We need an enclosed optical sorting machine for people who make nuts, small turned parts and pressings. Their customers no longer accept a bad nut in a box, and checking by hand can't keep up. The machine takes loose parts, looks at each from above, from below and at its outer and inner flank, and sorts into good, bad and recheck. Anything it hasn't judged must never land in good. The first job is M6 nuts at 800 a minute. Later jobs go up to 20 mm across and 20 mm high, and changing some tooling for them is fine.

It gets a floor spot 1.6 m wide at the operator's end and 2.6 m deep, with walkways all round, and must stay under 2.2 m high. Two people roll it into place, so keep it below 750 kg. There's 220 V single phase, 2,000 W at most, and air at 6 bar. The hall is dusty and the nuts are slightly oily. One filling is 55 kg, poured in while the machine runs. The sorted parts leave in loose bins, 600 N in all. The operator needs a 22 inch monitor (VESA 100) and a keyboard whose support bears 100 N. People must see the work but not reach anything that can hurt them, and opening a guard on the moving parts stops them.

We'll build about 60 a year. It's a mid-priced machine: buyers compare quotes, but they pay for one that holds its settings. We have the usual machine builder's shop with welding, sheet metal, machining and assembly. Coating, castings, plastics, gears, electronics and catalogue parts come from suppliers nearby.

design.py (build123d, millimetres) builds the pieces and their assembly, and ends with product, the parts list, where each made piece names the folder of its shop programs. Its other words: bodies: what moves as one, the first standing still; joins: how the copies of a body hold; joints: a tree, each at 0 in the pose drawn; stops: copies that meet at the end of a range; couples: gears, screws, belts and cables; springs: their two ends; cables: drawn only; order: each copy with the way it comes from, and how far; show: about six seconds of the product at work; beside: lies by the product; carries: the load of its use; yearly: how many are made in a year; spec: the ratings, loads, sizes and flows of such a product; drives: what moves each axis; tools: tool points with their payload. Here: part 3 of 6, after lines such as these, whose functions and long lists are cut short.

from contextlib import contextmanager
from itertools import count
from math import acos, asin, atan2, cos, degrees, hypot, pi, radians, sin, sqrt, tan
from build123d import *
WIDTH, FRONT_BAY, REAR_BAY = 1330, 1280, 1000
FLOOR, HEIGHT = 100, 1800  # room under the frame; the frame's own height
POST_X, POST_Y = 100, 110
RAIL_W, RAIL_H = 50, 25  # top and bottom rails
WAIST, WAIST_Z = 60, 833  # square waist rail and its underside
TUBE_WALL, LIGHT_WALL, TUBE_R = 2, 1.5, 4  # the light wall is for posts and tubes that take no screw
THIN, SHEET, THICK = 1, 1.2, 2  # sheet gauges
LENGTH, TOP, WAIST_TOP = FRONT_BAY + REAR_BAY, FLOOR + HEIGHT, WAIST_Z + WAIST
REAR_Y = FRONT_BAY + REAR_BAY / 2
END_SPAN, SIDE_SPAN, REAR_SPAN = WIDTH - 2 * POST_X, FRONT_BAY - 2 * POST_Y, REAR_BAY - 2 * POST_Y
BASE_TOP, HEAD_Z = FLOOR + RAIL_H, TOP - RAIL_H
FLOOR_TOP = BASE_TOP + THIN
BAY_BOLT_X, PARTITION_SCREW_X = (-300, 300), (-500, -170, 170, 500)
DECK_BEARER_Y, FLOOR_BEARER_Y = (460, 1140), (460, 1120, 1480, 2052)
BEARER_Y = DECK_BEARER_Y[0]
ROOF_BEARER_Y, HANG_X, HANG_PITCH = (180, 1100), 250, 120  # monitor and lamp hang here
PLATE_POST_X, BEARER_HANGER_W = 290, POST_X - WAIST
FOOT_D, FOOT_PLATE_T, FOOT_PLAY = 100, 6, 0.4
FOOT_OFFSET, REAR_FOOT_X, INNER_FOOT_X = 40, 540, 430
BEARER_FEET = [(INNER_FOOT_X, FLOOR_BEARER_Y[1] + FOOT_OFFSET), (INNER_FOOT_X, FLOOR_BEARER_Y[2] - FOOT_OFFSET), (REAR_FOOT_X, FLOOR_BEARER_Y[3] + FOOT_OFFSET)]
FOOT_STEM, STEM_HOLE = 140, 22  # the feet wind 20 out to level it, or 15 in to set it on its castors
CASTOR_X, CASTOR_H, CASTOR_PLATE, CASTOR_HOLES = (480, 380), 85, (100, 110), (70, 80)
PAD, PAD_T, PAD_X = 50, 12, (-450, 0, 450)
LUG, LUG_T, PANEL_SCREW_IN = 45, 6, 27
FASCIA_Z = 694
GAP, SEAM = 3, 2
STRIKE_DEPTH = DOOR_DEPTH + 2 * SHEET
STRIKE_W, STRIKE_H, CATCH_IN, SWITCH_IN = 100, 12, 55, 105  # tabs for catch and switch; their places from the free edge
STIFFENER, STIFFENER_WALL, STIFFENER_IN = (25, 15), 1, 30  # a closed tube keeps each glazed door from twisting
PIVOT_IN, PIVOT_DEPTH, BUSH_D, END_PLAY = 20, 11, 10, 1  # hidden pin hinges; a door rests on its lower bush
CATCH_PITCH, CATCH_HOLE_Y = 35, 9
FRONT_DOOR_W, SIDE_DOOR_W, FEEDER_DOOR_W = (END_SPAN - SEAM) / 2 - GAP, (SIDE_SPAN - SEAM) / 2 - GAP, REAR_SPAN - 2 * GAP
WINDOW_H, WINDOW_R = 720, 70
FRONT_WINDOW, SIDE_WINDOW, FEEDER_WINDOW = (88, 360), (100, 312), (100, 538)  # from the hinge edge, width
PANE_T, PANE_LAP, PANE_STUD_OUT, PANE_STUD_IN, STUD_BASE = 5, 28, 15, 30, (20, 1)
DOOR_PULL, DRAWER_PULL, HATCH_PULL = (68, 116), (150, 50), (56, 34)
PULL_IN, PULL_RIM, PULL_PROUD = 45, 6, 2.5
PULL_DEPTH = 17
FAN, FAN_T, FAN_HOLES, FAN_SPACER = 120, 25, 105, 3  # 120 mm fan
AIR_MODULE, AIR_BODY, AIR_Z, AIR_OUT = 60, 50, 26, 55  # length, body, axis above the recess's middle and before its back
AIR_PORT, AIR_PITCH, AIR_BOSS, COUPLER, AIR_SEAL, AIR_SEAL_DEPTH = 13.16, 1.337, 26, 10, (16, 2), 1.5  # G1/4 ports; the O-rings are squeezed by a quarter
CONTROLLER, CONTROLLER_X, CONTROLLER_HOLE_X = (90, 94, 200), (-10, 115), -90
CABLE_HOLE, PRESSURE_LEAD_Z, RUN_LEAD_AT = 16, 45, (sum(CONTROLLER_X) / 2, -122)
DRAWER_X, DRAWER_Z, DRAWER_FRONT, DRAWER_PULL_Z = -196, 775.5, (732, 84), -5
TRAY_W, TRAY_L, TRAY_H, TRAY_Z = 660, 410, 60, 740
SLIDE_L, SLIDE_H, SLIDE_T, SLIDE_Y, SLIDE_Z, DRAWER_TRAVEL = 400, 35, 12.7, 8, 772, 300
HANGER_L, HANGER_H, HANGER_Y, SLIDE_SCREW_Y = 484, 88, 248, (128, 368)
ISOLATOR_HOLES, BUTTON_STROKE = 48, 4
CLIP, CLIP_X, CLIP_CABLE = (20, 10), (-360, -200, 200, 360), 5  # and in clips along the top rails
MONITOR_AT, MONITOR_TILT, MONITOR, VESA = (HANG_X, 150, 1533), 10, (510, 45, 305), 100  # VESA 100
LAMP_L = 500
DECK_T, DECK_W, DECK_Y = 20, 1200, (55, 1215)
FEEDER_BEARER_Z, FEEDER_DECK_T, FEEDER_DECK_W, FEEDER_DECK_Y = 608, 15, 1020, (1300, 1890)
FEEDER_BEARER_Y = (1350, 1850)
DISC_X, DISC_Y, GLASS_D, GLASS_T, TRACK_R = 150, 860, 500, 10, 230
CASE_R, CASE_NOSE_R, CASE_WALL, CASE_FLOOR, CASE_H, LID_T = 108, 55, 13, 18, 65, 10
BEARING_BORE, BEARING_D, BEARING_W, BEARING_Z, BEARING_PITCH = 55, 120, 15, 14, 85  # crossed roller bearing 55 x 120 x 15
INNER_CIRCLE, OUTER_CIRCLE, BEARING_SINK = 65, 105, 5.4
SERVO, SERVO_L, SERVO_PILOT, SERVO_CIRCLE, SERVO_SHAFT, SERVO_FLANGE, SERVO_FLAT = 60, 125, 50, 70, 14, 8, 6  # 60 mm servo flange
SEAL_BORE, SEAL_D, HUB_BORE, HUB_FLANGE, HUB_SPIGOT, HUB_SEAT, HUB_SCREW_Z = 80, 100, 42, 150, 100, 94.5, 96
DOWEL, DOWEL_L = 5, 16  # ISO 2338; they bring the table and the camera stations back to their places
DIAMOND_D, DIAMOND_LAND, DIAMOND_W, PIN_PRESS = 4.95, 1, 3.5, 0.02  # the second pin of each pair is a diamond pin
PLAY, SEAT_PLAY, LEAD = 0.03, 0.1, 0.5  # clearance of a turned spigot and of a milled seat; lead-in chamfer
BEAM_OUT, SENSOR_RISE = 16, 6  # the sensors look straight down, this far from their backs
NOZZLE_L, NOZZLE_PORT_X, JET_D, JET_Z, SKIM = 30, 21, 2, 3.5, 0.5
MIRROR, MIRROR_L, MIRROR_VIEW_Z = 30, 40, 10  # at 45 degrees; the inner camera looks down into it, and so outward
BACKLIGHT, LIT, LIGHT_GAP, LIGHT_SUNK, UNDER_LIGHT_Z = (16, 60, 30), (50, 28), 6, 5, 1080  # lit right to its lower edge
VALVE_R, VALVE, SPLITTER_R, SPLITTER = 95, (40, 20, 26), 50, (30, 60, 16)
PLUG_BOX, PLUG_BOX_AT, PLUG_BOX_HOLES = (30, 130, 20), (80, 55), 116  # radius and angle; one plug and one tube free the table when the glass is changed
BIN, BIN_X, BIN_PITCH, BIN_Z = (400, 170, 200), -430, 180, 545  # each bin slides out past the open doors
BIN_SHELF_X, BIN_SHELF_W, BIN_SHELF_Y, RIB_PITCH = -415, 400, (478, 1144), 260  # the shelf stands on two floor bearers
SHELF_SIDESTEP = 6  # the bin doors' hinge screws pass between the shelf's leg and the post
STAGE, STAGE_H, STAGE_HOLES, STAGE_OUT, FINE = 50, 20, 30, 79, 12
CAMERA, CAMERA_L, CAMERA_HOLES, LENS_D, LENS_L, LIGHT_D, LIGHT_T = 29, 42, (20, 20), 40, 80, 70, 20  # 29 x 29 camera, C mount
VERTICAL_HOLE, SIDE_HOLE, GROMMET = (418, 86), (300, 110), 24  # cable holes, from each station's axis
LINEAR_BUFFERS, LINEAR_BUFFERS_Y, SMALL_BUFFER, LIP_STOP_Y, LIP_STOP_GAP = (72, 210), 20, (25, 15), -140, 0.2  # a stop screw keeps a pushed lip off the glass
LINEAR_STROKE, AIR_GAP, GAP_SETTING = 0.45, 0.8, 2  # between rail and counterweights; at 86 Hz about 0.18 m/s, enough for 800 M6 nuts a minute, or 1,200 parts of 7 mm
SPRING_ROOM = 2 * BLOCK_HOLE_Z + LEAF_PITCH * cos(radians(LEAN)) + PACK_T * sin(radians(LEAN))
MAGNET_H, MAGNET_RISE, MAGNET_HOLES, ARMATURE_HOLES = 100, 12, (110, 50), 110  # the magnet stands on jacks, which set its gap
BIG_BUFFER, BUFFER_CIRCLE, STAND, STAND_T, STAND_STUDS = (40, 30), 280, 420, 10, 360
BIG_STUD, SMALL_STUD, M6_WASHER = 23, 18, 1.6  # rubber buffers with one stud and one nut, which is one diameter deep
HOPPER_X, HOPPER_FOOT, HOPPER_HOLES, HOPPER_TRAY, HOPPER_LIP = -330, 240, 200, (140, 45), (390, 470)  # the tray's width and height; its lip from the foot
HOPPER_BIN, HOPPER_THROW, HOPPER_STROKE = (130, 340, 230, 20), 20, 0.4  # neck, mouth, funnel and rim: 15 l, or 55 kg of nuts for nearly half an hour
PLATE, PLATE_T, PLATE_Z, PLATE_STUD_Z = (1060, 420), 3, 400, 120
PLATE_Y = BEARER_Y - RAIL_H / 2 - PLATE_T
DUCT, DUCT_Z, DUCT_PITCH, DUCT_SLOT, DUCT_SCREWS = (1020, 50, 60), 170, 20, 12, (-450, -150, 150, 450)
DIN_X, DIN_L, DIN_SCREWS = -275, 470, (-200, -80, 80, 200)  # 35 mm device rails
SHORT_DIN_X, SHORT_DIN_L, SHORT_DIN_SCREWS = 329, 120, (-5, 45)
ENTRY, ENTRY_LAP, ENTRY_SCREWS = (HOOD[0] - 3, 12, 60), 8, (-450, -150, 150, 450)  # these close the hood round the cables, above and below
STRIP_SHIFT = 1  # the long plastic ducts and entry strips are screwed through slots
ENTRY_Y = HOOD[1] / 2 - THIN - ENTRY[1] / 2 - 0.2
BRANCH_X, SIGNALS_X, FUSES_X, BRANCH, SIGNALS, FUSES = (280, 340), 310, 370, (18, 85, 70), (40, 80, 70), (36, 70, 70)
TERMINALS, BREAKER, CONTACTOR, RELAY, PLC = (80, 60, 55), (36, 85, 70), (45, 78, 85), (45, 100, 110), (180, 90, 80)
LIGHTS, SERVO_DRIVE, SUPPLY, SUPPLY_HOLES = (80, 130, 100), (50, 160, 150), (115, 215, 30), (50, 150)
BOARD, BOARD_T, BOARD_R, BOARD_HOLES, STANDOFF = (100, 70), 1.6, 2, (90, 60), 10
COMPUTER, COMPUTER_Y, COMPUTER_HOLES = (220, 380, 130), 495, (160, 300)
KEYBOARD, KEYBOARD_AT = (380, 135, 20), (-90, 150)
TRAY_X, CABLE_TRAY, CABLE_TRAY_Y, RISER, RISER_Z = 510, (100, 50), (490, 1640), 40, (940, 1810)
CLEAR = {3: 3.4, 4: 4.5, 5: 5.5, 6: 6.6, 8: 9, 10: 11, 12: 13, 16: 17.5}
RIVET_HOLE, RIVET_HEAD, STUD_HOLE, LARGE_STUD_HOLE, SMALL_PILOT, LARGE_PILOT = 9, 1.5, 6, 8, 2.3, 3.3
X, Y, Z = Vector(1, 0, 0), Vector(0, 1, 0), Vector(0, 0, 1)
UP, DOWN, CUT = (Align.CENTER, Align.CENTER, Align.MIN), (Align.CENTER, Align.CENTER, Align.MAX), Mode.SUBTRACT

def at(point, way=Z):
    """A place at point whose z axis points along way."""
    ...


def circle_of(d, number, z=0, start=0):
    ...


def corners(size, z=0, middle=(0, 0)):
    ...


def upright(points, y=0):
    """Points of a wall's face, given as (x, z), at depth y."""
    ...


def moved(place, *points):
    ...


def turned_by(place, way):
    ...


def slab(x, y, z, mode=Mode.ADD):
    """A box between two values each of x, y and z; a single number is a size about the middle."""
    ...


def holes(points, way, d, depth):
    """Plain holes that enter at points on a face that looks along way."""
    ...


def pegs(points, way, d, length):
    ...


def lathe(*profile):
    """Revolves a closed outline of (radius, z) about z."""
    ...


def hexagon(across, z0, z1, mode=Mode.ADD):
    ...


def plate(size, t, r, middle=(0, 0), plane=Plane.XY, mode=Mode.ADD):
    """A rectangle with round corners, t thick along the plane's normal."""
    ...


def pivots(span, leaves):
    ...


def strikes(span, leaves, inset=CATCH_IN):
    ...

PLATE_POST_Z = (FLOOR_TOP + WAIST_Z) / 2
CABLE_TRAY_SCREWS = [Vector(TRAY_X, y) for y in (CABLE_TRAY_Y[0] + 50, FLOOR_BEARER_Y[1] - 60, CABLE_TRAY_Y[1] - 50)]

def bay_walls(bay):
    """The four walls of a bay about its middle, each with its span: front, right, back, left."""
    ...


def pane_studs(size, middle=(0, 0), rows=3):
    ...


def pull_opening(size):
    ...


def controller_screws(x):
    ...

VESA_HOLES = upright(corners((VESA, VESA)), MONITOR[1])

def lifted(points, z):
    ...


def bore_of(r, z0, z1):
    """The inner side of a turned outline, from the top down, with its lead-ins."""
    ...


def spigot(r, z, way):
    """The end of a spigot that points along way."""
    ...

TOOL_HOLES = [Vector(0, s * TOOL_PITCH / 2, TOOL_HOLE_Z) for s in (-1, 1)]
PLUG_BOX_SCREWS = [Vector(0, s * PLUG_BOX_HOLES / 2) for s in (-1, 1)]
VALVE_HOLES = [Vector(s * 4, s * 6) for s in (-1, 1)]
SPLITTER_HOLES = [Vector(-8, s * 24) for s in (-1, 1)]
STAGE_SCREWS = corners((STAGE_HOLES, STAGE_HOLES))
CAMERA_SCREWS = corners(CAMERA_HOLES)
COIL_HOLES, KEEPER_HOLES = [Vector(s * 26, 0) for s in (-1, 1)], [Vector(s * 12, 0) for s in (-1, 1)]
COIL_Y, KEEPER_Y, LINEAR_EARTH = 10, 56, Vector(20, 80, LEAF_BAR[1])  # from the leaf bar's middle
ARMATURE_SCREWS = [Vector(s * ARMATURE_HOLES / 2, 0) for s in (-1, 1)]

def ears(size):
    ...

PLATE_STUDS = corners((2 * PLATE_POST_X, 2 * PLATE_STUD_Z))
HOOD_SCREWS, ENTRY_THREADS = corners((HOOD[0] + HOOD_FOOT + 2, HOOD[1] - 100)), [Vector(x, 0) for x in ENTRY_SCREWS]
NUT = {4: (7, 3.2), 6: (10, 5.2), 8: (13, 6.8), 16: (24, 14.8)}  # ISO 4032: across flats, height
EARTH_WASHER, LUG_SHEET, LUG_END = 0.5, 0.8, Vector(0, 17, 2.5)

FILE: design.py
def make_earth_lug():
    with BuildPart() as lug:
        Cylinder(4, LUG_SHEET, align=UP)
        slab(4, (0, 10), (0, LUG_SHEET))
        pegs([LUG_END], -Y, 2 * LUG_END.Z, 9)
        holes([(0, 0, 0)], -Z, 4.3, LUG_SHEET)
    return lug.part


def make_rod(d, length):
    with BuildPart() as rod:
        Cylinder(d / 2, length, align=DOWN)
    return rod.part


def make_dowel():
    with BuildPart() as pin:
        lathe((0, 0), *spigot(DOWEL / 2, 0, -1), *spigot(DOWEL / 2, DOWEL_L, 1), (0, DOWEL_L))
    return pin.part


def make_diamond_pin():  # its head is relieved along x, toward the round dowel
    shank, head, shoulder = (DOWEL + PIN_PRESS) / 2, DIAMOND_D / 2, DOWEL_L / 2
    with BuildPart() as pin:
        lathe((0, 0), *spigot(shank, 0, -1), (shank, shoulder), (head, shoulder), *spigot(head, DOWEL_L, 1), (0, DOWEL_L))
        with BuildSketch(Plane.XY.offset(shoulder)):
            Circle(DOWEL)
            Polygon(*[(s * x, s * y) for s in (1, -1) for x, y in ((DIAMOND_LAND / 2, -head), (DIAMOND_W / 2, 0), (DIAMOND_LAND / 2, head))], align=None, mode=CUT)
        extrude(amount=shoulder, mode=CUT)
    return pin.part


def make_standoff():
    with BuildPart() as standoff:
        hexagon(5.5, 0, STANDOFF)
        Cylinder(1.5, 6, align=DOWN)
        holes([(0, 0, STANDOFF)], Z, 3, 7)
    return standoff.part


# ================================================================ bought fittings of the cabinet
def make_levelling_foot():
    with BuildPart() as foot:
        lathe((0, 0), (FOOT_D / 2, 0), (FOOT_D / 2, 10), (42, 20), (26, 30), (16, 42), (14, 52), (8, 52), (8, FOOT_STEM), (0, FOOT_STEM))
        fillet(edges().filter_by(GeomType.CIRCLE).filter_by(lambda e: 15 < e.radius and e.arc_center.Z > 0), 8)
        hexagon(24, 52, 64)
    return foot.part


def make_castor():
    with BuildPart() as castor:
        plate((90, 100), -4, 8)
        holes(corners(CASTOR_HOLES), Z, CLEAR[6], 4)
        pegs([(0, 0, -4)], -Z, 66, 14)
        for side in (-1, 1):
            slab((-38, 12), (side * 19, side * 23), (-18, -66))
        pegs([(-22, -19, 32.5 - CASTOR_H)], Y, 12, 38)
        pegs([(-22, -17, 32.5 - CASTOR_H)], Y, 65, 34)
    return castor.part


def pull(size):
    """A recessed pull with two barbs, its rim's back on y = 0."""
    w, h = (s - 0.2 for s in pull_opening(size))
    t = THICK if size == DRAWER_PULL else SHEET
    with BuildPart() as cup:
        plate(size, PULL_PROUD, 3, plane=Plane.XZ)
        chamfer(faces().sort_by(Axis.Y)[0].edges(), 1.2)
        plate((w, h), -PULL_DEPTH, 2, plane=Plane.XZ)
        plate((w - 3, h - 3), PULL_DEPTH + PULL_PROUD, 3, plane=Plane.XZ.offset(SHEET - PULL_DEPTH), mode=CUT)
        for side in (-1, 1):
            with BuildSketch(Plane.XY) as barb:
                Polygon((side * (w / 2 - 1), t), (side * (w / 2 + 0.6), t), (side * (w / 2 - 1), t + 8), align=None)
            extrude(barb.sketch, amount=h / 6, both=True)
    return cup.part


def make_door_pull():
    return pull(DOOR_PULL)


def make_drawer_pull():
    return pull(DRAWER_PULL)


def make_hatch_pull():
    return pull(HATCH_PULL)


CATCH_HOLES = [Vector(s * CATCH_PITCH / 2, CATCH_HOLE_Y, 3) for s in (-1, 1)]
SWITCH_LEAD = Vector(0, 24, 10)


def make_door_catch():  # its poles on y = 0
    with BuildPart() as catch:
        slab(46, (2, 15), (0, 3))
        slab(24, (0, 15), (0, 15))
        holes(CATCH_HOLES, Z, 3.4, 3)
    return catch.part


def make_door_switch():  # senses the door's steel tab from 2 away
    with BuildPart() as switch:
        slab(46, (2, 16), (0, 3))
        slab(26, (2, SWITCH_LEAD.Y), (0, 18))
        holes(CATCH_HOLES, Z, 3.4, 3)
    return switch.part


SLIDE_THREADS = [Vector(0, y - SLIDE_Y, 0) for y in SLIDE_SCREW_Y]
SLIDE_LUG = (SLIDE_L - 20, SLIDE_L - 10)


def make_slide_channel():  # its back on x = 0
    with BuildPart() as channel:
        slab((0, SLIDE_T - 1), (0, SLIDE_L), SLIDE_H)
        slab((5, 9), (0, SLIDE_L), SLIDE_H - 6, CUT)
        slab((9, SLIDE_T), (0, SLIDE_L), SLIDE_H - 14, CUT)
        slab((2, 5), (SLIDE_LUG[0] - DRAWER_TRAVEL, SLIDE_LUG[1]), (6, 12), CUT)  # its ends stop the runner
        holes(SLIDE_THREADS, -X, 4, 5)
    return channel.part


def make_slide_runner():
    with BuildPart() as runner:
        slab((5.05, 8.95), (0, SLIDE_L), SLIDE_H - 6.1)
        slab((8.95, SLIDE_T), (0, SLIDE_L), SLIDE_H - 15)
        slab((2.5, 5.05), SLIDE_LUG, (6.5, 11.5))
        holes([p + X * SLIDE_T for p in SLIDE_THREADS], X, 4, 6)
    return runner.part


def make_keyboard():
    with BuildPart() as keyboard:
        plate(KEYBOARD[:2], KEYBOARD[2] - 5, 6)
        with Locations((0, 0, KEYBOARD[2] - 5)), GridLocations(19, 19, 19, 6):
            Box(16, 16, 5, align=UP)
    return keyboard.part


def make_stop_body():
    with BuildPart() as body:
        lathe((0, -14), (11, -14), (11, 0), (30, 0), (30, 1.5), (15, 1.5), (15, 12), (9, 12), (9, 2), (0, 2))
    return body.part


def make_stop_head():
    with BuildPart() as head:
        lathe((0, 2 + BUTTON_STROKE), (8.95, 2 + BUTTON_STROKE), (8.95, 17), (14, 17), (14, 24), (20, 27), (20, 37), (14, 41), (0, 42))
    return head.part


def make_start_bezel():
    with BuildPart() as bezel:
        lathe((0, -14), (11, -14), (11, 0), (15, 0), (15, 9), (13.5, 11), (11.3, 11), (11.3, 2), (0, 2))
    return bezel.part


def make_start_button():
    with BuildPart() as button:
        lathe((0, 2 + BUTTON_STROKE), (11.25, 2 + BUTTON_STROKE), (11.25, 12), (10, 13), (0, 13))
    return button.part


CONTACTS_L = 45


def make_button_contacts():  # screws onto the barrel behind the panel
    with BuildPart() as contacts:
        Cylinder(14.5, 14, align=DOWN)
        slab(30, 38, (-14, -CONTACTS_L))
        holes([(0, 0, 0)], Z, 22, 14)
    return contacts.part


ISOLATOR_SCREWS, ISOLATOR_L = corners((ISOLATOR_HOLES,) * 2, 6), 48


def make_isolator_plate():
    with BuildPart() as front:
        plate((68, 68), 6, 4)
        plate((63, 63), 14, 6)
        holes([(0, 0, 14)], Z, 10, 14)
        holes(lifted(ISOLATOR_SCREWS, 14), Z, CLEAR[4], 14)
        holes(lifted(ISOLATOR_SCREWS, 14), Z, 7.6, 8)
    return front.part


def make_isolator_knob():
    with BuildPart() as knob:
        lathe((0, -10), (4.95, -10), (4.95, 14), (27, 14), (26, 22), (0, 22))
        plate((16, 52), 22, 6, plane=Plane.XY.offset(22))
        plate((7, 40), 3, 2, plane=Plane.XY.offset(44))  # the padlock slide
    return knob.part


def make_isolator_body():
    with BuildPart() as body:
        plate((58, 58), -ISOLATOR_L, 4)
        holes([(0, 0, 0)], Z, 10, 10)
        holes(lifted(ISOLATOR_SCREWS, 0), Z, 4, 12)
    return body.part


def make_gland():
    with BuildPart() as gland:
        lathe((5, -9), (8, -9), (8, 0), (9, 0), (9, 18), (7, 23), (5, 23))
        hexagon(20, 0, 5)
        hexagon(19, 9, 17)
        holes([(0, 0, 23)], Z, 10, 23)
    return gland.part


def make_gland_nut():
    with BuildPart() as nut:
        hexagon(22, 0, 5)
        holes([(0, 0, 0)], -Z, 16, 5)
    return nut.part


def make_grommet():
    with BuildPart() as grommet:
        lathe((10, -DECK_T), (GROMMET / 2, -DECK_T), (GROMMET / 2 + 0.3, 2 - DECK_T), (GROMMET / 2 + 0.3, 0), (15, 0), (15, 2), (11, 2), (10, 1))
    return grommet.part


def make_sheet_grommet():
    r = CABLE_HOLE / 2
    with BuildPart() as grommet:
        lathe((r - 2.5, 1.5), (r + 2, 1.5), (r + 2, 0), (r, 0), (r, -SHEET), (r + 0.8, -SHEET), (r - 0.5, -4), (r - 2.5, -4))
    return grommet.part


CLIP_LANES = [Vector(0, s * (CLIP_CABLE + 0.5) / 2, 5) for s in (-1, 1)]


def make_cable_clip():
    with BuildPart() as clip:
        plate((CLIP[0], CLIP[0]), 2, 2)
        slab(8, CLIP[0] - 4, (2, CLIP[1]))
        slab(8, 2 * CLIP_CABLE + 1.5, (2, CLIP_CABLE + 3), CUT)
    return clip.part


def make_cable_tray():
    w, h = CABLE_TRAY
    with BuildPart() as channel:
        slab(w, CABLE_TRAY_Y, (0, h))
        slab(w - 2 * THIN, CABLE_TRAY_Y, (THIN, h), CUT)
        holes([(0, p.Y, THIN) for p in CABLE_TRAY_SCREWS], Z, CLEAR[4], THIN)
    return channel.part


PLUG_SOCKETS, PLUG_TRUNK = [Vector(0, y, PLUG_BOX[2] + 4) for y in range(-42, 23, 16)], Vector(0, 40, PLUG_BOX[2] + 8)


def make_plug_box():
    with BuildPart() as box:
        plate(PLUG_BOX[:2], PLUG_BOX[2], 4)
        pegs(PLUG_SOCKETS, -Z, 10, 4)
        pegs([PLUG_TRUNK], -Z, 15, 8)
        holes(PLUG_BOX_SCREWS, -Z, CLEAR[4], PLUG_BOX[2])
    return box.part


FAN_STUDS, FAN_SEAT = corners((FAN_HOLES, FAN_HOLES)), STUD_BASE[1] + FAN_SPACER


def make_fan_filter():  # as fitted: squeezed from 6 to 4 between panel and fan
    with BuildPart() as mat:
        plate((FAN, FAN), FAN_SEAT, 4)
        holes(FAN_STUDS, -Z, STUD_BASE[0], FAN_SEAT)
    return mat.part


def make_fan():
    with BuildPart() as fan:
        plate((FAN, FAN), FAN_T, 4)
        holes([(0, 0, 0)], -Z, FAN - 4.4, FAN_T)
        holes(FAN_STUDS, -Z, 4.3, FAN_T)
        pegs([(0, 0, 2)], Z, 42, FAN_T - 2)
        slab(FAN - 2, 5, (FAN_T - 3, FAN_T))
        with Locations(*[Rot(0, 0, 360 * k / 7) * Pos(37, 0, 11) * Rot(30, 0, 0) for k in range(7)]):
            Box(38, 24, 1.2)
    return fan.part


def make_monitor():  # its front on y = 0
    w, depth, h = MONITOR
    with BuildPart() as monitor:
        plate((w, h), -20, 5, plane=Plane.XZ)
        plate((300, 180), -depth, 20, plane=Plane.XZ)
        slab(w - 20, (0, 2), (16 - h / 2, h / 2 - 10), CUT)
        holes(VESA_HOLES, Y, 4, 10)
    return monitor.part


def make_monitor_screen():
    with BuildPart() as screen:
        slab(MONITOR[0] - 20, (1, 2), (16 - MONITOR[2] / 2, MONITOR[2] / 2 - 10))
    return screen.part


HANG_STUDS = [Vector(s * HANG_PITCH / 2, 0) for s in (-1, 1)]


def make_lamp():
    with BuildPart() as lamp:
        slab(LAMP_L, (-10, 48), (-2, 0))
        plate((32, 26), LAMP_L, 8, (30, -14), Plane.YZ.offset(-LAMP_L / 2))
        holes(HANG_STUDS, Z, LARGE_STUD_HOLE, 2)
    return lamp.part


def make_bin():
    with BuildPart() as box:
        plate(BIN[:2], BIN[2], 12)
        plate((BIN[0] - 5, BIN[1] - 5), BIN[2], 10, plane=Plane.XY.offset(3), mode=CUT)
        plate((90, 28), BIN[0], 12, (0, BIN[2] - 40), Plane.YZ.offset(-BIN[0] / 2), CUT)
    return box.part


def make_mains_plug():
    with BuildPart() as plug:
        plate((50, 36), 36, 8)
        pegs([(-25, s * 9.5, 18) for s in (-1, 1)], -X, 4.8, 19)
    return plug.part


# ================================================================ bought air parts; x along the flow, z up, the bracket toward +y
MODULE_THREADS = [Vector(s * 12, AIR_OUT, 0) for s in (-1, 1)]


def air_module(height):
    plate((AIR_MODULE - 4, AIR_BODY), height, 6, plane=Plane.XY.offset(-height / 2))
    plate((AIR_BOSS, AIR_BOSS), AIR_MODULE, 3, plane=Plane.YZ.offset(-AIR_MODULE / 2))
    slab(36, (0, AIR_OUT), 16)
    holes([(AIR_MODULE / 2, 0, 0)], X, 8, AIR_MODULE)
    holes(MODULE_THREADS, Y, 4, 10)
    for side in (-1, 1):
        holes([X * (side * AIR_MODULE / 2)], X * side, AIR_PORT, 10)

def make_air_coupler():
    bore, cord = AIR_SEAL
    with BuildPart() as coupler:
        plate((AIR_BODY + 2, AIR_BODY + 2), COUPLER + 4, 5, plane=Plane.XY.offset(-COUPLER / 2 - 2))
        holes([Z * (COUPLER / 2)], Z, 12, COUPLER)
        for side in (-1, 1):
            plate((AIR_BOSS + SEAT_PLAY,) * 2, side * 2, 3, plane=Plane.XY.offset(side * COUPLER / 2), mode=CUT)
            with BuildSketch(Plane.XY.offset(side * COUPLER / 2)):
                Circle(bore / 2 + cord + 0.1)
                Circle(bore / 2 - 0.7, mode=CUT)
            extrude(amount=-side * AIR_SEAL_DEPTH, mode=CUT)
    return coupler.part


def make_coupler_seal():
    with BuildPart() as seal:
        Torus(sum(AIR_SEAL) / 2, AIR_SEAL[1] / 2)
    return seal.part


AIR_FITTING_H, HOSE_PLUG_H = 18, 24


def make_air_fitting():
    with BuildPart() as fitting:
        lathe((0, -7), (AIR_PORT / 2, -7), (AIR_PORT / 2, 0), (7.5, 0), (7.5, AIR_FITTING_H), (0, AIR_FITTING_H))
        hexagon(17, 0, 6)
        holes([Z * AIR_FITTING_H], Z, 6, AIR_FITTING_H + 7)
        holes([Z * AIR_FITTING_H], Z, 8, 16)
    return fitting.part


def make_hose_plug():  # its nose points to -z
    with BuildPart() as plug:
        lathe((0, -20), (4, -20), (5, -19), (5, 0), (6.5, 0), (6.5, HOSE_PLUG_H), (0, HOSE_PLUG_H))
        hexagon(14, 0, 6)
        holes([Z * HOSE_PLUG_H], Z, 6, HOSE_PLUG_H + 20)
    return plug.part


def make_air_cock():
    with BuildPart() as cock:
        air_module(30)
        pegs([(0, 0, 15)], Z, 14, 8)
        plate((40, 12), 10, 5, plane=Plane.XY.offset(23))
    return cock.part


def make_air_filter():
    with BuildPart() as head:
        air_module(50)
        holes([(0, 0, -25)], -Z, 36, 8)
    return head.part


def make_filter_bowl():
    with BuildPart() as bowl:
        lathe((0, -112), (5, -112), (5, -98), (14, -94), (20, -82), (20, -25), (18, -25), (18, -18), (16, -18), (16, -81), (12, -91), (0, -93))
    return bowl.part


def make_air_regulator():
    with BuildPart() as regulator:
        air_module(46)
        lathe((0, -78), (17, -78), (19, -44), (14, -44), (14, -23), (0, -23))  # setting knob
        pegs([(0, -AIR_BODY / 2, 0)], -Y, 40, 14)  # gauge
        slab(26, 26, (23, 56))  # pressure switch
    return regulator.part


def make_jet_valve():
    with BuildPart() as valve:
        plate(VALVE[:2], VALVE[2], 2)
        holes(lifted(VALVE_HOLES, VALVE[2]), Z, CLEAR[3], VALVE[2])
        holes([(s * 14, 0, VALVE[2]) for s in (-1, 1)], Z, 4, 14)
    return valve.part


SPLITTER_OUTLETS = [Vector(8, y, SPLITTER[2]) for y in (20, 0, -20)]


def make_air_splitter():
    with BuildPart() as splitter:
        plate(SPLITTER[:2], SPLITTER[2], 3)
        holes(lifted(SPLITTER_HOLES, SPLITTER[2]), Z, CLEAR[3], SPLITTER[2])
        holes([(0, -10, SPLITTER[2])], Z, 8, 12)
        holes(SPLITTER_OUTLETS, Z, 4, 12)
        slab((0, 9), 42, (4, 7), CUT)
    return splitter.part


FITTING_H = 16.7


def make_nozzle_fitting():
    with BuildPart() as fitting:
        lathe((0, -4), (2.5, -4), (2.5, 0), (4.9, 0), (4.9, FITTING_H), (0, FITTING_H))
        hexagon(10, 0, 4)
        holes([(0, 0, FITTING_H)], Z, 2.5, FITTING_H + 4)
        holes([(0, 0, FITTING_H)], Z, 4, 15)
    return fitting.part


# ================================================================ bought drive parts
def make_bearing_outer_ring():
    with BuildPart() as ring:
        lathe(*spigot(BEARING_D / 2, 0, -1), *spigot(BEARING_D / 2, BEARING_W, 1), (BEARING_PITCH / 2 + 1, BEARING_W), (BEARING_PITCH / 2 + 1, 11), (BEARING_PITCH / 2 + 4.5, BEARING_W / 2), (BEARING_PITCH / 2 + 1, 4), (BEARING_PITCH / 2 + 1, 0))
        holes(circle_of(OUTER_CIRCLE, 8, BEARING_W), Z, CLEAR[5], BEARING_W)
        holes(circle_of(OUTER_CIRCLE, 8, BEARING_W), Z, 9.5, BEARING_SINK)
    return ring.part


def make_bearing_inner_ring():
    r = BEARING_PITCH / 2 + 0.97
    with BuildPart() as ring:
        lathe((r, 0), (r, 4), (r + 3.5, BEARING_W / 2), (r, 11), (r, BEARING_W), *bore_of(BEARING_BORE / 2, 0, BEARING_W))
        holes(circle_of(INNER_CIRCLE, 8, BEARING_W), Z, 5, BEARING_W)
    return ring.part


SERVO_PLUGS = [Vector(SERVO / 2 + 14, 0, z) for z in (-104, -118)]


def make_servo_stator():
    with BuildPart() as stator:
        plate((SERVO, SERVO), -SERVO_FLANGE, 4)
        with BuildSketch(Plane.XY.offset(-SERVO_FLANGE)):
            Rectangle(SERVO, SERVO)
            chamfer(vertices(), 18)
        extrude(amount=SERVO_FLANGE - SERVO_L)
        pegs([(0, 0, 0)], Z, SERVO_PILOT - PLAY, 3)
        pegs([p - X * 15 for p in SERVO_PLUGS], X, 12, 15)  # power and encoder sockets
        holes(circle_of(SERVO_CIRCLE, 4, start=45), Z, CLEAR[5], SERVO_FLANGE)
        holes([(0, 0, 3)], Z, SERVO_SHAFT + 0.06, 103)
        holes([(0, 0, -20)], Z, 31, 60)
    return stator.part


def make_servo_rotor():
    with BuildPart() as rotor:
        lathe((0, -98), (SERVO_SHAFT / 2, -98), (SERVO_SHAFT / 2, -79.95), (15, -79.95), (15, -20.05), (SERVO_SHAFT / 2, -20.05), *spigot(SERVO_SHAFT / 2, 30, 1), (0, 30))
        slab((SERVO_FLAT, SERVO_SHAFT), SERVO_SHAFT, (10, 30), CUT)
    return rotor.part


def make_shaft_seal():
    with BuildPart() as seal:
        lathe((SEAL_D / 2, 0), (SEAL_D / 2 + 0.12, 1), (SEAL_D / 2 + 0.12, LID_T), (SEAL_BORE / 2 + 2, LID_T), (SEAL_BORE / 2, 4), (SEAL_BORE / 2, 3), (SEAL_BORE / 2 + 2, 2), (SEAL_BORE / 2 + 4, 8), (SEAL_D / 2 - 2, 8), (SEAL_D / 2 - 2, 0))
    return seal.part


def make_glass_disc():
    with BuildPart() as glass:
        lathe(*spigot(GLASS_D / 2, 0, -1), *spigot(GLASS_D / 2, GLASS_T, 1), *bore_of(HUB_SPIGOT / 2 + 1, 0, GLASS_T))
    return glass.part


def buffer(size, d, stud):
    with BuildPart() as mount:
        Cylinder(size[0] / 2, size[1], align=UP)
        pegs([(0, 0, size[1])], Z, d, stud)
        holes([(0, 0, 0)], -Z, d, d)
    return mount.part


def make_big_buffer():
    return buffer(BIG_BUFFER, 8, BIG_STUD)


def make_small_buffer():
    return buffer(SMALL_BUFFER, 6, SMALL_STUD)


def make_bowl_magnet():
    with BuildPart() as magnet:
        plate((130, 70), 8, 4)
        slab(90, 40, (8, MAGNET_H))
        plate((76, 76), 60, 12, plane=Plane.XY.offset(22))  # the coil
        holes(corners(MAGNET_HOLES, 8), Z, CLEAR[8], 8)
    return magnet.part


def make_bowl_armature():
    with BuildPart() as armature:
        plate((130, 40), -8, 4)
        slab(90, 40, (-8, MAGNET_RISE + MAGNET_H + AIR_GAP - SPRING_ROOM))
        holes(ARMATURE_SCREWS, Z, CLEAR[8], 8)
    return armature.part


POLE_Y = 25


def make_linear_magnet():
    with BuildPart() as magnet:
        plate((64, 30), 5, 3)
        slab(30, (-POLE_Y, POLE_Y), (5, 52))
        plate((40, 46), 34, 6, (0, 32), Plane.XZ.offset(-17))  # the coil
        with BuildSketch():
            with Locations(*COIL_HOLES):
                SlotCenterToCenter(2 * GAP_SETTING, CLEAR[5], rotation=90)
        extrude(amount=5, mode=CUT)
    return magnet.part


def make_linear_armature():
    face = COIL_Y + POLE_Y + AIR_GAP - KEEPER_Y
    with BuildPart() as armature:
        slab(36, (face, 8), (-5, 0))
        slab(36, (face, face + 10), (-74, -5))
        holes(KEEPER_HOLES, Z, CLEAR[4], 5)
    return armature.part


HOPPER_HEAD = HOPPER_LIP[1] - 10
HOPPER_RUNNER, HOPPER_LEAD = Pos(0, 0, HOPPER_HEAD - 50) * Rot(0, -HOPPER_THROW, 0), Vector(40, 0, 50)


def funnel(inset, mode):
    neck, mouth, rise, rim = HOPPER_BIN
    low = HOPPER_LIP[1] + 30
    sections = []
    for z, side in ((low, neck), (low + rim, neck), (low + rim + rise, mouth), (low + 2 * rim + rise, mouth)):
        with BuildSketch(Plane.XY.offset(z), mode=Mode.PRIVATE) as section:
            RectangleRounded(side - 2 * inset, side - 2 * inset, 10 - inset)
        sections.append(section.sketch)
    loft(sections, ruled=True, mode=mode)


def make_hopper():
    arm_z, arm_y, reach = HOPPER_LIP[1] + 70, -110, HOPPER_LIP[0] + 80
    with BuildPart() as hopper:
        plate((HOPPER_FOOT, HOPPER_FOOT), 10, 10)
        holes(corners((HOPPER_HOLES,) * 2, 10), Z, CLEAR[10], 10)
        Cylinder(HOPPER_LEAD.X, HOPPER_HEAD - 120, align=UP)
        plate((280, 160), -120, 10, plane=Plane.XY.offset(HOPPER_HEAD))  # the drive
        for side in (-1, 1):
            slab(120, (side * 80, side * 84), (HOPPER_HEAD - 40, arm_z + 30))
        pegs([(40, -82, arm_z)], -Y, 10, 34)
        pegs([(40, arm_y, arm_z)], X, 10, reach - 40)
        pegs([(reach, arm_y, arm_z + 15)], -Z, 18, 75)  # the sensor that keeps the bowl's level
        funnel(0, Mode.ADD)
        funnel(1.5, CUT)
        with Locations(HOPPER_RUNNER):
            Box(100 + 2 * HOPPER_STROKE, 60.06, 20.06, mode=CUT)
        slab(28, 28, (HOPPER_HEAD - 50, HOPPER_HEAD), CUT)
    return hopper.part


def make_hopper_tray():
    (w, h), (lip, z) = HOPPER_TRAY, HOPPER_LIP
    with BuildPart() as trough:
        slab((-100, lip), w, (z, z + h))
        slab((-98, lip), w - 4, (z + 2, z + h), CUT)
        slab(24, 24, (HOPPER_HEAD - 50, z))
        with Locations(HOPPER_RUNNER):
            Box(100, 60, 20)
    return trough.part


# ================================================================ bought optics; a camera lies on z = 0 and looks toward -x
def make_star_knob():
    with BuildPart() as knob:
        lathe((0, -30), (4, -30), (4, 0), (7, 0), (7, 13), (20, 15), (20, 24), (17, 26), (0, 26))
        holes(circle_of(48, 7, 26), Z, 14, 13)
    return knob.part


def dovetail(play, mode):
    with BuildSketch(Plane.YZ) as section:
        Polygon((-7 - play, 9), (7 + play, 9), (10 + play, 14 + play), (-10 - play, 14 + play), align=None)
    extrude(section.sketch, amount=STAGE / 2, both=True, mode=mode)


def make_stage_base():
    with BuildPart() as base:
        slab(STAGE, STAGE, (0, 9))
        dovetail(0, Mode.ADD)
        slab(4, 4, (14, 17))  # end stop
        holes(STAGE_SCREWS, -Z, 4, 7)
    return base.part


def make_stage_slide():
    with BuildPart() as slide:
        slab(STAGE, STAGE, (9, STAGE_H))
        dovetail(0.02, CUT)
        slab(2 * FINE + 4, 5, (14, 17.5), CUT)
        pegs([(x, -STAGE / 2, 14.5) for x in (-10, 10)], -Y, 10, 14)  # feed knob and lock screw
        holes(lifted(STAGE_SCREWS, STAGE_H), Z, 4, 7)
    return slide.part


AXIS_Z, C_MOUNT = CAMERA / 2, 25.4
LENS_FRONT = -CAMERA_L / 2 - LENS_L


def make_camera():
    with BuildPart() as camera:
        plate((CAMERA, CAMERA), CAMERA_L, 2, (0, AXIS_Z), Plane.YZ.offset(-CAMERA_L / 2))
        holes([(-CAMERA_L / 2, 0, AXIS_Z)], -X, C_MOUNT, 5)
        holes(CAMERA_SCREWS, -Z, 3, 7)
        pegs([(CAMERA_L / 2, s * 7, AXIS_Z) for s in (-1, 1)], X, 11, 12)  # network and trigger plugs
    return camera.part


def make_lens():  # along z from its flange
    with BuildPart() as lens:
        lathe((0, -4), (C_MOUNT / 2, -4), (C_MOUNT / 2, 0), (15, 0), (15, 28), (LENS_D / 2, 44), (LENS_D / 2, LENS_L), (16, LENS_L), (16, LENS_L - 4), (0, LENS_L - 4))
    return lens.part


def make_ring_light():
    with BuildPart() as light:
        lathe((LENS_D / 2, 0), (LIGHT_D / 2, 0), (LIGHT_D / 2, LIGHT_T), (LIGHT_D / 2 - 3, LIGHT_T), (LENS_D / 2, LIGHT_T - 8))
    return light.part


BACKLIGHT_EDGE, SENSOR_H = [Vector(BACKLIGHT[0] / 2, BACKLIGHT[1] / 2, SKIM + BACKLIGHT[2] / 2 + p.Y) for p in TOOL_HOLES], 33


def lit_face(mode):
    slab((BACKLIGHT[0] - 1, BACKLIGHT[0]), LIT[0], (SKIM, SKIM + LIT[1]), mode)


def make_backlight():  # it shines toward +x
    with BuildPart() as light:
        slab((0, BACKLIGHT[0]), BACKLIGHT[1], (SKIM, SKIM + BACKLIGHT[2]))
        lit_face(CUT)
        holes(TOOL_HOLES, -X, 4, 10)
        holes(BACKLIGHT_EDGE, Y, 4, 10)
    return light.part


def make_backlight_diffuser():
    with BuildPart() as diffuser:
        lit_face(Mode.ADD)
    return diffuser.part


def make_mirror():
    with BuildPart() as prism:
        with BuildSketch(Plane.XZ):
            Polygon((0, SKIM), (MIRROR_L, SKIM), (MIRROR_L - MIRROR, SKIM + MIRROR), (0, SKIM + MIRROR), align=None)
        extrude(amount=MIRROR / 2, both=True)
        holes(TOOL_HOLES, -X, 4, 10)
    return prism.part


def make_part_sensor():
    with BuildPart() as sensor:
        plate((28, 32), 28, 3, (0, SENSOR_H - 16), Plane.YZ)
        holes([(BEAM_OUT, 0, SENSOR_H - 32)], -Z, 8, 1)  # its window
        holes(TOOL_HOLES, -X, 4, 10)
    return sensor.part


# ================================================================ bought electrics, on z = 0
def device_rail(length, screws_at):
    with BuildPart() as rail:
        slab(length, 27, (0, 7.5))
        slab(length, 35, (6.5, 7.5))
        slab(length, 25, (1, 7.5), CUT)
        holes([(x, 0, 1) for x in screws_at], Z, CLEAR[4], 1)
    return rail.part


def make_device_rail():
    return device_rail(DIN_L, DIN_SCREWS)


def make_short_device_rail():
    return device_rail(SHORT_DIN_L, SHORT_DIN_SCREWS)


def rail_device(size):
    w, h, depth = size
    with BuildPart() as device:
        slab(w, h, (7.5, 0.7 * depth))
        slab(w, 0.55 * h, (0.7 * depth, depth))
        for side in (-1, 1):
            slab(w, (side * 17.55, side * 19), (3, 7.5))
            slab(w, (side * 17, side * 17.55), (5.5, 6.5))
    return device.part


def make_terminals():
    return rail_device(TERMINALS)


def make_breaker():
    return rail_device(BREAKER)


def make_branch_breaker():
    return rail_device(BRANCH)


def make_signal_terminals():
    return rail_device(SIGNALS)


def make_fuse_terminals():
    return rail_device(FUSES)


def make_contactor():
    return rail_device(CONTACTOR)


def make_safety_relay():
    return rail_device(RELAY)


def make_plc():
    return rail_device(PLC)


def eared_device(size):
    w, h, depth = size
    with BuildPart() as device:
        slab(w, h + 28, (0, 2))
        slab(w, h, (2, depth))
        slab(w - 16, (h / 2 - 36, h / 2 - 14), (depth - 1, depth), CUT)
        holes(lifted(ears(size), 2), Z, CLEAR[4], 2)
    return device.part


def make_light_controller():
    return eared_device(LIGHTS)


def make_servo_drive():
    return eared_device(SERVO_DRIVE)


def make_power_supply():
    with BuildPart() as supply:
        slab(SUPPLY[0], SUPPLY[1], (0, SUPPLY[2]))
        slab(SUPPLY[0] - 20, (17 - SUPPLY[1] / 2, -SUPPLY[1] / 2), (22, SUPPLY[2]), CUT)
        holes(corners(SUPPLY_HOLES), -Z, 4, 6)
    return supply.part


def slotted_duct(length, w, depth):
    slab(length, w, (0, depth))
    slab(length, w - 3, (2, depth), CUT)
    with Locations((0, 0, 8)), GridLocations(DUCT_PITCH, 1, length // DUCT_PITCH, 1):
        Box(DUCT_SLOT, w, depth - 16, align=UP, mode=CUT)


def make_duct():
    with BuildPart() as duct:
        slotted_duct(*DUCT)
        with BuildSketch():
            with Locations(*[(x, 0) for x in DUCT_SCREWS]):
                SlotCenterToCenter(2 * STRIP_SHIFT, CLEAR[4])
        extrude(amount=2, mode=CUT)
    return duct.part


def make_riser_duct():
    with BuildPart() as duct:
        slotted_duct(RISER_Z[1] - RISER_Z[0], RISER, RISER)
    return duct.part


def make_cable_entry(side):  # its insert is pierced for each cable
    level = PLATE_Z + side * ENTRY_Y
    with BuildPart() as strip:
        slab(ENTRY[0], ENTRY[1], (0, ENTRY[2]))
        holes(ENTRY_THREADS, -Z, 4, 8)
        for lead in cables:
            path = [Vector(*mark[1]) for mark in lead["through"]]
            passes = [a for a, b in zip(path, path[1:]) if (a.Z - level) * (b.Z - level) < 0 and 0 < PLATE_Y - a.Y < ENTRY[2]]
            holes([(p.X, ENTRY[1] / 2, PLATE_Y - p.Y) for p in passes], Y, lead["d"], ENTRY[1])
    return strip.part


def make_computer():  # its sockets face -x, its buttons the hatch
    with BuildPart() as computer:
        plate(COMPUTER[:2], COMPUTER[2], 4)
        with Locations((0, 0, COMPUTER[2])), GridLocations(1, 16, 1, 21):
            Box(COMPUTER[0], 8, 24, mode=CUT)
        holes(corners(COMPUTER_HOLES), -Z, 4, 10)
    return computer.part


def make_feeder_controller():  # its back on y = 0, its face toward -y
    w, depth, h = CONTROLLER
    with BuildPart() as controller:
        plate((w, h), depth, 4, plane=Plane.XZ)
        slab(w - 24, (-depth, 2 - depth), (36, 66), CUT)
        pegs([(x, -depth, z) for x in (-20, 20) for z in (10, -15)], -Y, 12, 2)
        holes(upright(controller_screws(0)), Y, 4, 10)
    return controller.part


def make_controller_display():
    with BuildPart() as display:
        slab(CONTROLLER[0] - 24, (-CONTROLLER[1], 2 - CONTROLLER[1]), (36, 66))
    return display.part


# ================================================================ where each copy goes, in the order of assembly
places, bodies, joins, joints, stops, springs = {}, {"frame": []}, [], [], [], []
orders = [[]]


def vec(v):
    return [round(c, 4) for c in Vector(v)]


def place_copy(name, place, body, held):
    places.setdefault(name, []).append(place)
    copy = f"{name}-{len(places[name])}"
    bodies.setdefault(body, []).append(copy)
    for kind, others in held.items():
        joins.extend([copy, other, kind] for other in ([others] if isinstance(others, str) else others))
    return copy


def put(name, place, way=Z, travel=80, body="frame", **held):
    """One copy, which comes from way (in its own axes). Keywords name its joins: weld=copy."""
    return put_all(name, [place], way, travel, body, **held)[0]


def put_all(name, spots, way=Z, travel=40, body="frame", **held):
    copies = [place_copy(name, place, body, held) for place in spots]
    steps = {}
    for copy, place in zip(copies, spots):
        steps.setdefault(tuple(vec(turned_by(place, way))), []).append(copy)
    orders[-1].extend({"put": same, "from": list(direction), "travel": travel} for direction, same in steps.items())
    return copies


def put_unit(place, parts, way=Z, travel=80):
    """The parts of one bought unit, each with its body, go in together."""
    copies = [place_copy(name, place, body, {}) for name, body in parts.items()]
    orders[-1].append({"put": copies, "from": vec(turned_by(place, way)), "travel": travel})
    return copies


def fasten(name, place, points, way, body="frame", travel=30, **held):
    return put_all(name, [place * at(p, way) for p in points], Z, travel, body, **held)


def screws(d, length, place, points, way=Z, body="frame", room=5):
    return fasten(f"Screw M{d}x{length}", place, points, way, body, length + room)


@contextmanager
def group(name, *path):
    """What is put inside is built aside, and then goes in by the reverse of path."""
    orders.append([])
    yield
    steps = orders.pop()
    move = {"from": vec(path[0].normalized()), "travel": path[0].length} if len(path) == 1 else {"path": [vec(p) for p in path]}
    orders[-1] += [{"group": name, "steps": steps}, {"put": ["@" + name], **move}]


def joint(name, kind, on, place, axis, span=None, **more):
    joints.append({"name": name, "type": kind, "on": on, "moves": name, "at": vec(place.position), "axis": vec(turned_by(place, axis)), **({"range": list(span)} if span else {}), **more})


HERE, PANEL = Location(), Pos(0, PLATE_Y, PLATE_Z) * Rot(90, 0, 0)
BAYS = [Pos(0, FRONT_BAY / 2), Pos(0, REAR_Y)]
(FRONT, RIGHT, FRONT_JOINT, LEFT), (REAR_JOINT, FEEDER_RIGHT, BACK, FEEDER_LEFT) = ([middle * wall for wall, _ in bay_walls(bay)] for middle, bay in zip(BAYS, (FRONT_BAY, REAR_BAY)))
WALLS = {"front": (FRONT, END_SPAN, "end"), "right": (RIGHT, SIDE_SPAN, "side"), "front joint": (FRONT_JOINT, END_SPAN, None), "left": (LEFT, SIDE_SPAN, "side"),
         "rear joint": (REAR_JOINT, END_SPAN, None), "feeder right": (FEEDER_RIGHT, REAR_SPAN, "feeder"), "back": (BACK, END_SPAN, "end"), "feeder left": (FEEDER_LEFT, REAR_SPAN, "feeder")}
PANELS = {"right": "Side panel", "feeder right": "Feeder panel", "back": "Back panel", "feeder left": "Plain panel"}
posts, rails = {}, {}  # by wall: the posts left and right; by wall and level: the rail


earth_lugs = {}  # by the piece that is earthed: its body and the lug's place


def earth_point(holder, spot, out, lead, body="frame"):
    """A bare stud with lock washer, lug and nut; the wire leaves along lead."""
    place = Plane(Vector(spot), x_dir=lead.cross(out), z_dir=out).location
    lug = place * Pos(0, 0, STUD_BASE[1] + EARTH_WASHER)
    put("Earth stud", place, Z, 20, body, weld=holder)
    put("Earth washer", place * Pos(0, 0, STUD_BASE[1]), Z, 20, body)
    put("Earth lug", lug, Z, 20, body)
    put("Flange nut", lug * Pos(0, 0, LUG_SHEET), Z, 14, body)
    earth_lugs[holder] = (body, lug)


def earth_screw(holder, spot, out, lead, length=10, room=5):
    """The same on a tapped hole."""
    place = Plane(Vector(spot), x_dir=lead.cross(out), z_dir=out).location
    lug = place * Pos(0, 0, EARTH_WASHER)
    put("Earth washer", place, Z, 20)
    put("Earth lug", lug, Z, 20)
    screws(4, length, lug, [Z * LUG_SHEET], room=room)
    earth_lugs[holder] = ("frame", lug)


def across(y, z, w):
    return Pos(0, y - w / 2, z)


def weld_rails(walls, level, z):
    for name in walls:
        wall, span, kind = WALLS[name]
        piece = f"{level} {kind} rail" if kind else "Waist joint rail" if level == "Waist" else "Joint rail"
        rails[name, level] = put(piece, wall * Pos(0, 0, z), -Y, 120, weld=posts[name])
        if not kind:
            tube, h = ("Waist sleeve", WAIST) if level == "Waist" else ("Rail sleeve", RAIL_H)
            fasten(tube, wall, [(x, TUBE_WALL, z + h / 2) for x in BAY_BOLT_X], Y, travel=70, weld=rails[name, level])


def foot_plate(spot, z, way, holder):
    with group(f"foot plate {len(places.get('Foot plate', [])) + 1}", way * 60):
        plate_copy = put("Foot plate", Pos(spot.X, spot.Y, z), weld=holder)
        put("Weld nut", Pos(spot.X, spot.Y, z + FOOT_PLATE_T), weld=plate_copy)
    feet.append((spot, z))


def weld_bay(k):
    """One bay's frame: MIG welded in a jig, then powder coated."""
    bay, walls = (FRONT_BAY, REAR_BAY)[k], list(WALLS)[4 * k:4 * k + 4]
    spots = [BAYS[k] * Pos(i * (WIDTH - POST_X) / 2, j * (bay - POST_Y) / 2, FLOOR + HEIGHT / 2) for i, j in ((-1, -1), (1, -1), (1, 1), (-1, 1))]
    standing = put_all("Post", [spot * Rot(0, 90, 0) * Rot(90, 0, 0) * Pos(0, -POST_X / 2, -POST_Y / 2) for spot in spots], -X, 100)
    posts.update({name: (standing[i], standing[(i + 1) % 4]) for i, name in enumerate(walls)})
    sides = lambda level: [rails[name, level] for name in walls[1::2]]
    weld_rails(walls, "Bottom", FLOOR)
    centres = [spot.position + (X + Y) * FOOT_PLAY / 2 for spot in spots]  # plates inside a post lie in one of its corners
    if k == 0:
        for name in walls[1::2]:
            put("Rail doubler", WALLS[name][0] * Pos(0, 0, FLOOR - RAIL_H), -Z, weld=rails[name, "Bottom"])
        for spot, post in zip(centres[:2], standing):
            foot_plate(spot, FLOOR, -Z, post)
    bearers = []
    for y, outer in zip(FLOOR_BEARER_Y[2 * k:2 * k + 2], (k == 0, k == 1)):
        bearers.append(put("Castor bearer" if outer else "Floor bearer", across(y, FLOOR, RAIL_W), weld=sides("Bottom")))
        for side in (-1, 1):
            if outer:
                castors.append(Pos(side * CASTOR_X[k], y, FLOOR - FOOT_PLATE_T))
                put("Castor plate", castors[-1], -Z, weld=bearers[-1])
            for foot_x, foot_y in BEARER_FEET:
                if abs(foot_y - y) == FOOT_OFFSET:
                    foot_plate(Vector(side * foot_x, foot_y), FLOOR - FOOT_PLATE_T, -Z, bearers[-1])
    floor = put(("Front floor", "Rear floor")[k], BAYS[k] * Pos(0, 0, BASE_TOP), weld=[rails[name, "Bottom"] for name in walls] + bearers)
    if k == 0:
        with group("bin shelf", Z * 80):
            shelf = put("Bin shelf", Pos(BIN_SHELF_X, 0, BIN_Z), weld=floor)
            ribs = [Pos(BIN_SHELF_X + s * RIB_PITCH / 2, sum(BIN_SHELF_Y) / 2, BIN_Z - THICK - RAIL_H) * Rot(0, 0, 90) * Pos(0, -RAIL_W / 2) for s in (-1, 1)]
            put_all("Shelf rib", ribs, -Z, 450, weld=shelf)
            home = Pos(BIN_X + BIN[0] / 2, DISC_Y, BIN_Z)
            stop = put("Bin stop", home, weld=shelf)
            put_all("Bin guide", [home * Pos(0, (n - 1.5) * BIN_PITCH) for n in range(4)], weld=[shelf, stop])
    weld_rails(walls, "Waist", WAIST_Z)
    if k == 1:
        spots = [Pos(0, FEEDER_BEARER_Y[1], (WAIST_TOP + FEEDER_BEARER_Z) / 2) * Rot(0, 0, a) * Plane((END_SPAN / 2, -WAIST / 2, 0), x_dir=-Z, z_dir=X).location for a in (0, 180)]
        hangers = [put("Bearer hanger", spot, -Z, 60, weld=rail) for spot, rail in zip(spots, sides("Waist"))]
        for y, ends in zip(FEEDER_BEARER_Y, (posts["rear joint"], hangers)):
            bearer = put("Feeder bearer", across(y, FEEDER_BEARER_Z, WAIST), Y, weld=ends)
            put_all("Deck pad", [Pos(x, y, FEEDER_BEARER_Z + WAIST) for x in PAD_X], weld=bearer)
    if k == 0:
        deck_bearers = [put("Deck bearer", across(y, WAIST_Z, WAIST), weld=sides("Waist")) for y in DECK_BEARER_Y]
        for y, bearer in zip(DECK_BEARER_Y, deck_bearers):
            put_all("Deck pad", [Pos(x, y, WAIST_TOP) for x in PAD_X], weld=bearer)
        spots = [Pos(s * PLATE_POST_X, BEARER_Y, PLATE_POST_Z) * Plane(x_dir=Z, z_dir=-Y, origin=(0, 0, 0)).location * Pos(0, -RAIL_W / 2, -RAIL_H / 2) for s in (-1, 1)]
        for post, studs in zip(put_all("Plate post", spots, weld=[floor, deck_bearers[0]]), (PLATE_STUDS[:2], PLATE_STUDS[2:])):
            fasten("Frame stud", PANEL, lifted(studs, -PLATE_T), Z, weld=post)
        rails["front", "Fascia"] = put("Fascia", HERE, -Y, weld=posts["front"])
        put_all("Slide hanger", [Pos(DRAWER_X, HANGER_Y, WAIST_Z) * Rot(0, 0, a) * Pos(-TRAY_W / 2 - SLIDE_T, 0) for a in (0, 180)], -Z, 20, weld=[rails["front", "Waist"], deck_bearers[0]])
    weld_rails(walls, "Top", HEAD_Z)
    for spot, post in zip(centres, standing):
        put("Post cap", Pos(spot.X, spot.Y, TOP - THICK), weld=post)
    for name in filter(PANELS.get, walls):
        wall, span, _ = WALLS[name]
        for side in (-1, 1):
            for level, z, up in (("Bottom", BASE_TOP, Z), ("Waist", WAIST_Z, -Z)):
                lug = Plane((side * span / 2, SHEET + LUG_T / 2, z), x_dir=X * -side, z_dir=(X * -side).cross(up)).location * Pos(0, 0, -LUG_T / 2)
                put("Panel lug", wall * lug, Z * (-side * up.Z), 30, weld=rails[name, level])


feet, castors = [], []
weld_bay(0)
earth_point("Plate post-1", (-PLATE_POST_X, PLATE_Y + PLATE_T, 720), -Y, -X)
with group("rear frame", Y * 300):
    weld_bay(1)
    earth_point("Feeder bearer-1", (TRAY_X, FEEDER_BEARER_Y[0] + WAIST / 2, FEEDER_BEARER_Z + WAIST / 2), Y, -Z)
for z, w, length in ((FLOOR + RAIL_H / 2, RAIL_W, 110), (WAIST_Z + WAIST / 2, WAIST, 130), (HEAD_Z + RAIL_H / 2, RAIL_W, 110)):
    screws(8, length, HERE, [(x, FRONT_BAY + w, z) for x in BAY_BOLT_X], Y)
    fasten("Nut M8", HERE, [(x, FRONT_BAY - w, z) for x in BAY_BOLT_X], -Y)
for number, (spot, z) in enumerate(feet, 1):
    with group(f"foot {number}", Z * -60):
        put("Levelling foot", Pos(spot.X, spot.Y))
        put("Nut M16", Pos(spot.X, spot.Y, z - NUT[16][1]))
for spot in castors:
    put("Castor", spot, -Z, 30)
    screws(6, 12, spot, corners(CASTOR_HOLES, -4), -Z)
put("Cable tray", Pos(TRAY_X, 0, FLOOR_TOP))
fasten("Sheet screw", HERE, lifted(CABLE_TRAY_SCREWS, FLOOR_TOP + THIN), Z)

# ---- doors: wall, piece, width, glazing
DOORS = {"front": ("front", "Front door", FRONT_DOOR_W, FRONT_WINDOW), "right": ("right", "Side door", SIDE_DOOR_W, SIDE_WINDOW), "feeder right": ("feeder right", "Feeder door", FEEDER_DOOR_W, FEEDER_WINDOW),
         "back": ("back", "Front door", FRONT_DOOR_W, FRONT_WINDOW), "feeder left": ("feeder left", "Feeder door", FEEDER_DOOR_W, FEEDER_WINDOW), "left": ("left", "Side door", SIDE_DOOR_W, SIDE_WINDOW),
         "lower": ("front", "Lower door", FRONT_DOOR_W, None), "bin": ("left", "Bin door", SIDE_DOOR_W, None)}
LOADING_DOOR = "feeder left"
switches = {name: [] for name in DOORS if name not in (LOADING_DOOR, "lower")}  # by opening: their places


def swing(r):
    """How far a door opens until its face meets a jamb whose edge has radius r."""
    a, b = GAP + PIVOT_IN + r, PIVOT_DEPTH - r
    return 180 - degrees(asin((PIVOT_DEPTH + r) / hypot(a, b)) + atan2(b, a))


def on_rail(name, spot):
    copy = put(name, spot, Z, 20)
    fasten("Catch screw", spot, CATCH_HOLES, Z, travel=12)
    return copy


def opening(wall, span, leaves, low, high, glazed=False, sensed=None):
    """Rivet nuts, catches and switches of one opening; low and high are each a height and the copy that lies there."""
    for (z, holder), way in ((low, Z), (high, -Z)):
        fasten("Rivet nut", wall, [(x, PIVOT_DEPTH, z) for x in pivots(span, leaves)], way, crimp=holder)
    overhead = lambda x: wall * Pos(x, STRIKE_DEPTH, high[0]) * Rot(0, 180, 0)
    for x in strikes(span, leaves) if glazed else ():  # a tall door is held at both free corners
        on_rail("Door catch", wall * Pos(x, STRIKE_DEPTH, low[0]))
    for x in strikes(span, leaves, SWITCH_IN) if sensed is not None else ():
        sensed.append(overhead(x))
        on_rail("Door switch", sensed[-1])
    return [on_rail("Door catch", overhead(x)) for x in strikes(span, leaves)]


def glaze(name, place, size, middle, holder, body):
    studs = upright(pane_studs(size, middle), SHEET)
    fasten("Pane stud", place, studs, Y, body, weld=holder)  # spot welded
    put(name, place * Pos(middle[0], SHEET + STUD_BASE[1], middle[1]), Y, 30, body)
    fasten("Flange nut", place, [p + Y * (STUD_BASE[1] + PANE_T) for p in studs], Y, body, 12)

def hang(name, piece, place, w, h, catch, jamb, limit, way_in, glazing=None, pull_name="Door pull", pull_in=PULL_IN):
    hinge_ends = [(Vector(PIVOT_IN - w / 2, PIVOT_DEPTH, side * (h / 2 + GAP - RIVET_HEAD)), Z * -side) for side in (-1, 1)]
    hung = Pos(0, 0, -END_PLAY / 2) * place
    with group(name, turned_by(place, Y * -150)):
        leaf = put(piece, hung, -Y, body=name)
        flanges = [(hung * Plane(end + way * (GAP - RIVET_HEAD + SHEET), x_dir=X, z_dir=way).location, Y * way.Z) for end, way in hinge_ends]
        doublers = [put("Hinge plate", flange, inward, 30, name, weld=leaf) for flange, inward in flanges]  # spot welded on a pin through both holes
        if glazing:
            put("Door stiffener", hung * Plane((STIFFENER_IN - w / 2, SHEET, 0), x_dir=-Z, z_dir=X).location, Y, 30, name, weld=[leaf, *doublers])
            glaze(piece.replace("door", "pane"), hung, (glazing[1], WINDOW_H), (glazing[0] + glazing[1] / 2 - w / 2, 0), leaf, name)
        if piece == "Lower door":
            earth_point(leaf, moved(hung, (60 - w / 2, SHEET, 0))[0] + Z * 120, Y, -Z, name)
        put(pull_name, hung * Pos(w / 2 - pull_in, 0), -Y, 30, name, snap=leaf)
        for end, doubler in zip(hinge_ends, doublers):
            put("Hinge bush", hung * at(*end), -Z, 15, name, press=[leaf, doubler])
    for end, way in hinge_ends:
        out = [turned_by(place, way * way_in[0]), turned_by(place, Y * way_in[1])]
        if piece == "Bin door":  # reached from the far side, before the panels go on
            out.insert(1, turned_by(place, X * -SHELF_SIDESTEP))
            out.append(X * WIDTH if out[0].Z > 0 else Y * LENGTH)
        orders[-1].append({"put": [place_copy("Hinge screw", place * at(end, way), "frame", {})], "path": [vec(move) for move in out]})
    joint(name, "hinge", "frame", place * Pos(PIVOT_IN - w / 2, PIVOT_DEPTH), -Z, (0, round(limit, 1)), holds_by="hand")  # when shut, its magnetic catch holds it
    stops.extend([{"joint": name, "at": 0, "between": [leaf, catch]}, {"joint": name, "at": round(limit, 1), "between": [leaf, jamb]}])


leaves_to_hang = []
for name, (side, piece, w, glazing) in DOORS.items():
    wall, span, _ = WALLS[side]
    leaves = 1 if piece == "Feeder door" else 2
    low = (WAIST_TOP, rails[side, "Waist"]) if glazing else (BASE_TOP, rails[side, "Bottom"])
    high = (HEAD_Z, rails[side, "Top"]) if glazing else (FASCIA_Z, rails[side, "Fascia"]) if name == "lower" else (WAIST_Z, rails[side, "Waist"])
    for k, catch in enumerate(opening(wall, span, leaves, low, high, glazing, switches.get(name))):
        place = wall * Pos(0, 0, (low[0] + high[0]) / 2) * Rot(0, 180 * k, 0) * Pos(GAP + w / 2 - span / 2, 0)
        leaves_to_hang.append((f"{name} door {k + 1}", piece, place, w, high[0] - low[0] - 2 * GAP, catch, posts[side][k], swing(TUBE_R), (25, 200) if name == "lower" else (60, 80) if glazing else (64, 99), glazing))

# ---- drawer and button panel
SLIDES = [Pos(DRAWER_X, SLIDE_Y, SLIDE_Z) * Rot(0, a, 0) * Pos(-TRAY_W / 2 - SLIDE_T, 0) for a in (0, 180)]
for spot in SLIDES:
    channel, runner = put_unit(spot, {"Slide channel": "frame", "Slide runner": "drawer"}, X, 30)
    screws(4, 6, spot, [p - X * THICK for p in SLIDE_THREADS], -X)
